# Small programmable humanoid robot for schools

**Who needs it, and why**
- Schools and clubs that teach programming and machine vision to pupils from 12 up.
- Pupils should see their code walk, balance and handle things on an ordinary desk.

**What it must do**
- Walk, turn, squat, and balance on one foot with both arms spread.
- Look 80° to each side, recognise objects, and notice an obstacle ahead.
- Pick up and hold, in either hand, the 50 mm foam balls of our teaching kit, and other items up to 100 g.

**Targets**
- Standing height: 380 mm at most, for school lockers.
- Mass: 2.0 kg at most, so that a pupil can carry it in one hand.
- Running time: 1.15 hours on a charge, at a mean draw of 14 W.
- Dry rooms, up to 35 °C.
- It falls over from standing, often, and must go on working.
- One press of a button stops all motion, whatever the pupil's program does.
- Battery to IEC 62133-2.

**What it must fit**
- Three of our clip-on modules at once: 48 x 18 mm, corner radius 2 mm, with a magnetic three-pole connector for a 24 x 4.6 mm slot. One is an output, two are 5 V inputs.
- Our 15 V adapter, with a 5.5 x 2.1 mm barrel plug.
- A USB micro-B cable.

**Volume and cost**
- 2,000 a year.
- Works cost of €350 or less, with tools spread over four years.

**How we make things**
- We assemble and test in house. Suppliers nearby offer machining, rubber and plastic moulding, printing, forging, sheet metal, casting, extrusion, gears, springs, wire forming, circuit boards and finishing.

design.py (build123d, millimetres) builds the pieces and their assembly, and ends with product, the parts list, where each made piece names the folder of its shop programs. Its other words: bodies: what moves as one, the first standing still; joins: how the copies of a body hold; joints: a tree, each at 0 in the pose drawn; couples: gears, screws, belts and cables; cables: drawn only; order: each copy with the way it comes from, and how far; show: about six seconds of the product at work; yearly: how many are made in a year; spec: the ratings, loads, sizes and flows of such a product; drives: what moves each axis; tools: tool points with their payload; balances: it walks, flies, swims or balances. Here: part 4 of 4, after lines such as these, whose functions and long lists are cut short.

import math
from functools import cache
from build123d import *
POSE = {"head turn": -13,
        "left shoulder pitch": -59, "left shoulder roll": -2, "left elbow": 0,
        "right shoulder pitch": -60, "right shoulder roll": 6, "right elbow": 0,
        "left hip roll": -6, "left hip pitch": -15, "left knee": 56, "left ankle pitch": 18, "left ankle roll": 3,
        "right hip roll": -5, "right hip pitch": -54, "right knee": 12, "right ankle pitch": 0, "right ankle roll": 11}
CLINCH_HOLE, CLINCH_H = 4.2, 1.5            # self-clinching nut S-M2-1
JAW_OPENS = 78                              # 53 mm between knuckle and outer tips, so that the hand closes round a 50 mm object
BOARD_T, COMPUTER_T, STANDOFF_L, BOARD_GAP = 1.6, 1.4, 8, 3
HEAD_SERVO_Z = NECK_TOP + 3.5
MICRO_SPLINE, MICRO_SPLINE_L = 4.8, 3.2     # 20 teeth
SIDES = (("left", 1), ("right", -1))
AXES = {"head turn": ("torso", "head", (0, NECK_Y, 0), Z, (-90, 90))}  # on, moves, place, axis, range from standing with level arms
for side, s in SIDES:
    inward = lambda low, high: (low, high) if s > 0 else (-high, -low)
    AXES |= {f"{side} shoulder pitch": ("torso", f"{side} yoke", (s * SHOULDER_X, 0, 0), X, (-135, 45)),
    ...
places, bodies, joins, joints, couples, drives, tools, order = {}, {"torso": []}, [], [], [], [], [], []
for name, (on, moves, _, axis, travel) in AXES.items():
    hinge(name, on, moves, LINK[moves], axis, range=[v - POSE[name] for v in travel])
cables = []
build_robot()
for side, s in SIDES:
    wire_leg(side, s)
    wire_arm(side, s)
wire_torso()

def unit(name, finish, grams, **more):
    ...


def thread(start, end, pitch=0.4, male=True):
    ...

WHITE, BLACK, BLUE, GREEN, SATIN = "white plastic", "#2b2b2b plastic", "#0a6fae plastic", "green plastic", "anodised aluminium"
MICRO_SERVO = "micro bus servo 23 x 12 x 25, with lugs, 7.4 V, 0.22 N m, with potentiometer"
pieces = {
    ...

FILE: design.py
    "Bracket screw, thread lock": {"bought": "ISO7045 M2x4", "finish": "blackened steel"},
    "Horn screw, thread lock": {"bought": "ISO7045 M2x5", "finish": "blackened steel"},
    "Centre screw, thread lock": {"bought": "ISO7045 M3x5", "finish": "blackened steel"},
    "Shoulder screw, thread lock": {"bought": "ISO7045 M2x8"},
    "Frame screw, nylon patch": {"bought": "ISO7045 M2x4"},
    "Neck screw, nylon patch": {"bought": "ISO7045 M2x8"},
    "Sole screw, nylon patch": {"bought": "ISO10642 M2x6"},
    "Nut": {"bought": "ISO4032 M2"},
    "Idler screw": unit("flange head tapping screw 2 x 5", "blackened steel", 0.4, threads=[thread(0, -5, -0.9)]),
    "Countersunk screw": unit("countersunk tapping screw 2 x 6", "blackened steel", 0.2, threads=[thread(-1, -6, -0.9)]),
    "Clinch nut": unit("self-clinching nut M2, S-M2-1", "zinc steel", 0.4, threads=[thread(CLINCH_H, -0.97, male=False)]),
    "Neck plate screw, nylon patch": unit("countersunk screw ISO 7046 M2x6", "zinc steel", 0.15, threads=[thread(-1, -6)]),
    "Computer screw, nylon patch": {"bought": "ISO7045 M2x12"},
    "Standoff": unit("self-clinching standoff M2 x 8, SO-M2-8", "zinc steel", 0.7, threads=[thread(STANDOFF_L, 0, male=False)]),
    "Computer spacer": unit("round spacer 4 x 2.2 x 6", "brass", 0.45),
    "Board support": unit("push-in board support, 3 mm, for 2.7 mm holes", WHITE, 0.1, material="PA6"),
    "Lead clip": unit("self-adhesive flat cable clip 6 x 7", BLACK, 0.1, material="PA6"),
    "Camera plug": unit("USB micro-B plug, angled, overmould 10.6 x 6.5 x 8", BLACK, 1),
    "Battery socket": unit("XT30 socket, 15 A, 30 A for a minute, on foam tape", "#e0b020 plastic", 0.8),
    "Battery plug": unit("XT30 plug, 15 A, 30 A for a minute", "#e0b020 plastic", 0.9),
    "Head servo": unit(MICRO_SERVO, BLACK, 12),
    "Head servo shaft": unit(MICRO_SERVO, "brass", 1, threads=[thread(HEAD_SERVO_Z - MICRO_SPLINE_L, HEAD_SERVO_Z + 1.8, male=False)]),
    "Bus socket": unit("socket Molex Pico-Lock 2.0 205338, 3 poles, 6.5 A", BLACK, 0.3),
    "Bus plug": unit("plug Molex Pico-Lock 2.0 205341, 3 poles, 6.5 A", BLACK, 0.25),
    "Camera": unit("USB camera module 25 x 23, 5 V, with 4-pole socket", "#8e9a9c plastic", 3),
    "Distance sensor": unit("infrared distance sensor 5 V", "#555555 plastic", 3.5),
    "Port connector": unit("magnetic pogo connector, 3 poles", BLACK, 1),
    "Vision computer": unit("single-board computer Raspberry Pi Zero W 5 V 1.5 W", GREEN, 9),
    "Display": unit("OLED display 0.91 inch 3.3 V", BLACK, 3),
    "Speaker": unit("speaker 20 mm 8 ohm 1.5 W", BLACK, 3),
    "Power button": unit("tactile switch 6 x 6 with round cap", "#8a8a8a plastic", 0.6),
    "Charging jack": {"bought": "JACK 5.5x2.1"},
    "Jack nut": {"bought": "ISO4035 M8x1"},
    "Battery": unit("lithium polymer battery 7.4 V 2.2 Ah 20C, 80 x 39 x 17, with protection board, cell balancer, thermistor and XT30 lead", "#2a5fb0 plastic", 110),
}


def move(seconds, head, arms, grip, left, right):
    angles = {"head turn": head}
    for (side, s), leg in zip(SIDES, (left, right)):
        angles |= dict(zip((name for name in AXES if name.startswith(side)), (arms[0], s * arms[1], s * arms[2], *leg)))
    return {"move": {name: angle - POSE[name] for name, angle in angles.items()} | {f"{side} gripper": grip for side, _ in SIDES}, "seconds": seconds}


STANCE = [POSE[name] for name in AXES if name.startswith("right")][3:]
product = {
    "name": "Programmable humanoid robot",
    "yearly": 2000,
    "pieces": pieces, "bodies": bodies, "joins": joins, "joints": joints, "couples": couples, "drives": drives, "tools": tools, "order": order,
    "balances": True,                       # the ranges are each joint's own, and the controller keeps the limbs apart
    # Rails: 7.4 V from the pack (44 A, XT30 plug: 15 A, 30 A for a minute) through a 20 A fuse to two switches. The drive switch feeds eight servo chains, 15.5 A with
    # all motors at rated torque. The logic switch feeds the step-down converter, 5 V, 2 A, for vision computer, camera, amplifier, mouth light, ports and distance
    # sensor, and behind it the linear regulator, 3.3 V, 0.6 A, for controller, radio, memory, inertial sensor and display.
    # Chains, on each side: leg (knee, ankle pitch, ankle roll), hip (roll, pitch), arm (shoulder roll, elbow, gripper), shoulder (pitch; on the left also the head).
    # None has more than three motors, 2.6 A at rated torque and 5.7 A at the bridges' limit, on 6.5 A plugs and AWG 20 cores, behind a self-resetting fuse that holds 3 A.
    # Each motor hangs on the H-bridge of its own board, which reports its current and limits it to 1.9 A (1.3 N m), well under the 3 A of a stall; potentiometer and
    # thermistor go to that board's controller.
    # Heat: the rated 0.6 N m takes 0.85 A. With its copper hot (3.1 ohm) the winding loses 2.3 W through 28 K/W (can bonded to the aluminium case): 89 C in a room of
    # 25 C, 101 C in one of 35 C, against the 155 C of its class. The case then stands 30 K over the air.
    # Each controller sums the square of its current over the winding's time constant (I2t): the full 1.9 A flows for 2 s, then the limit falls to 0.85 A, so that a blocked
    # joint or a gripper that holds gets no hotter than that. From a case of 70 C the limit falls gradually, and the main board is told, so that the robot sits down first.
    # Stop: the button clears a latch that holds the drive switch, so one press cuts all drives whatever the program does; the controller sets it again on command.
    # Charging: a 15 V adapter, through the jack and a 2 A fuse to the board's charger (8.4 V, 1.5 A, input to 32 V), which the pack's thermistor stops.
    # Camera: USB cable to the vision computer. Distance sensor and the two input ports: through the port board and dividers to the controller's analogue inputs.
    # Every lead runs pole to pole: a servo's is bus, plus, ground at both ends; a red core carries plus and the black one beside it the return.
    # Each servo's lead is gripped in its sleeve, and its bow over every joint is 4 mm or more longer than the joint's range takes up.
    "cables": cables,
    "show": [move(1.2, 45, (-60, -40, -20), JAW_OPENS, (-14, -60, 95, -25, 12), STANCE),
             move(1.2, -50, (-110, 60, 25), JAW_OPENS, (-12, -40, 80, -30, 7), (-4, -20, 12, 0, 9)),
             move(1.2, 0, (-120, 75, 35), 0, (-12, -60, 100, -35, 7), (-4, -42, 48, -22, 9)),
             move(1.2, 30, (-20, 20, 60), 0, (-14, -25, 70, 0, -10), (12, -24, 12, 0, 13)),
             {"move": dict.fromkeys(AXES, 0), "seconds": 1.2}],
    "spec": {"grams": 1800, "volts": 7.4, "watts": 14, "run_hours": 1.15},
}
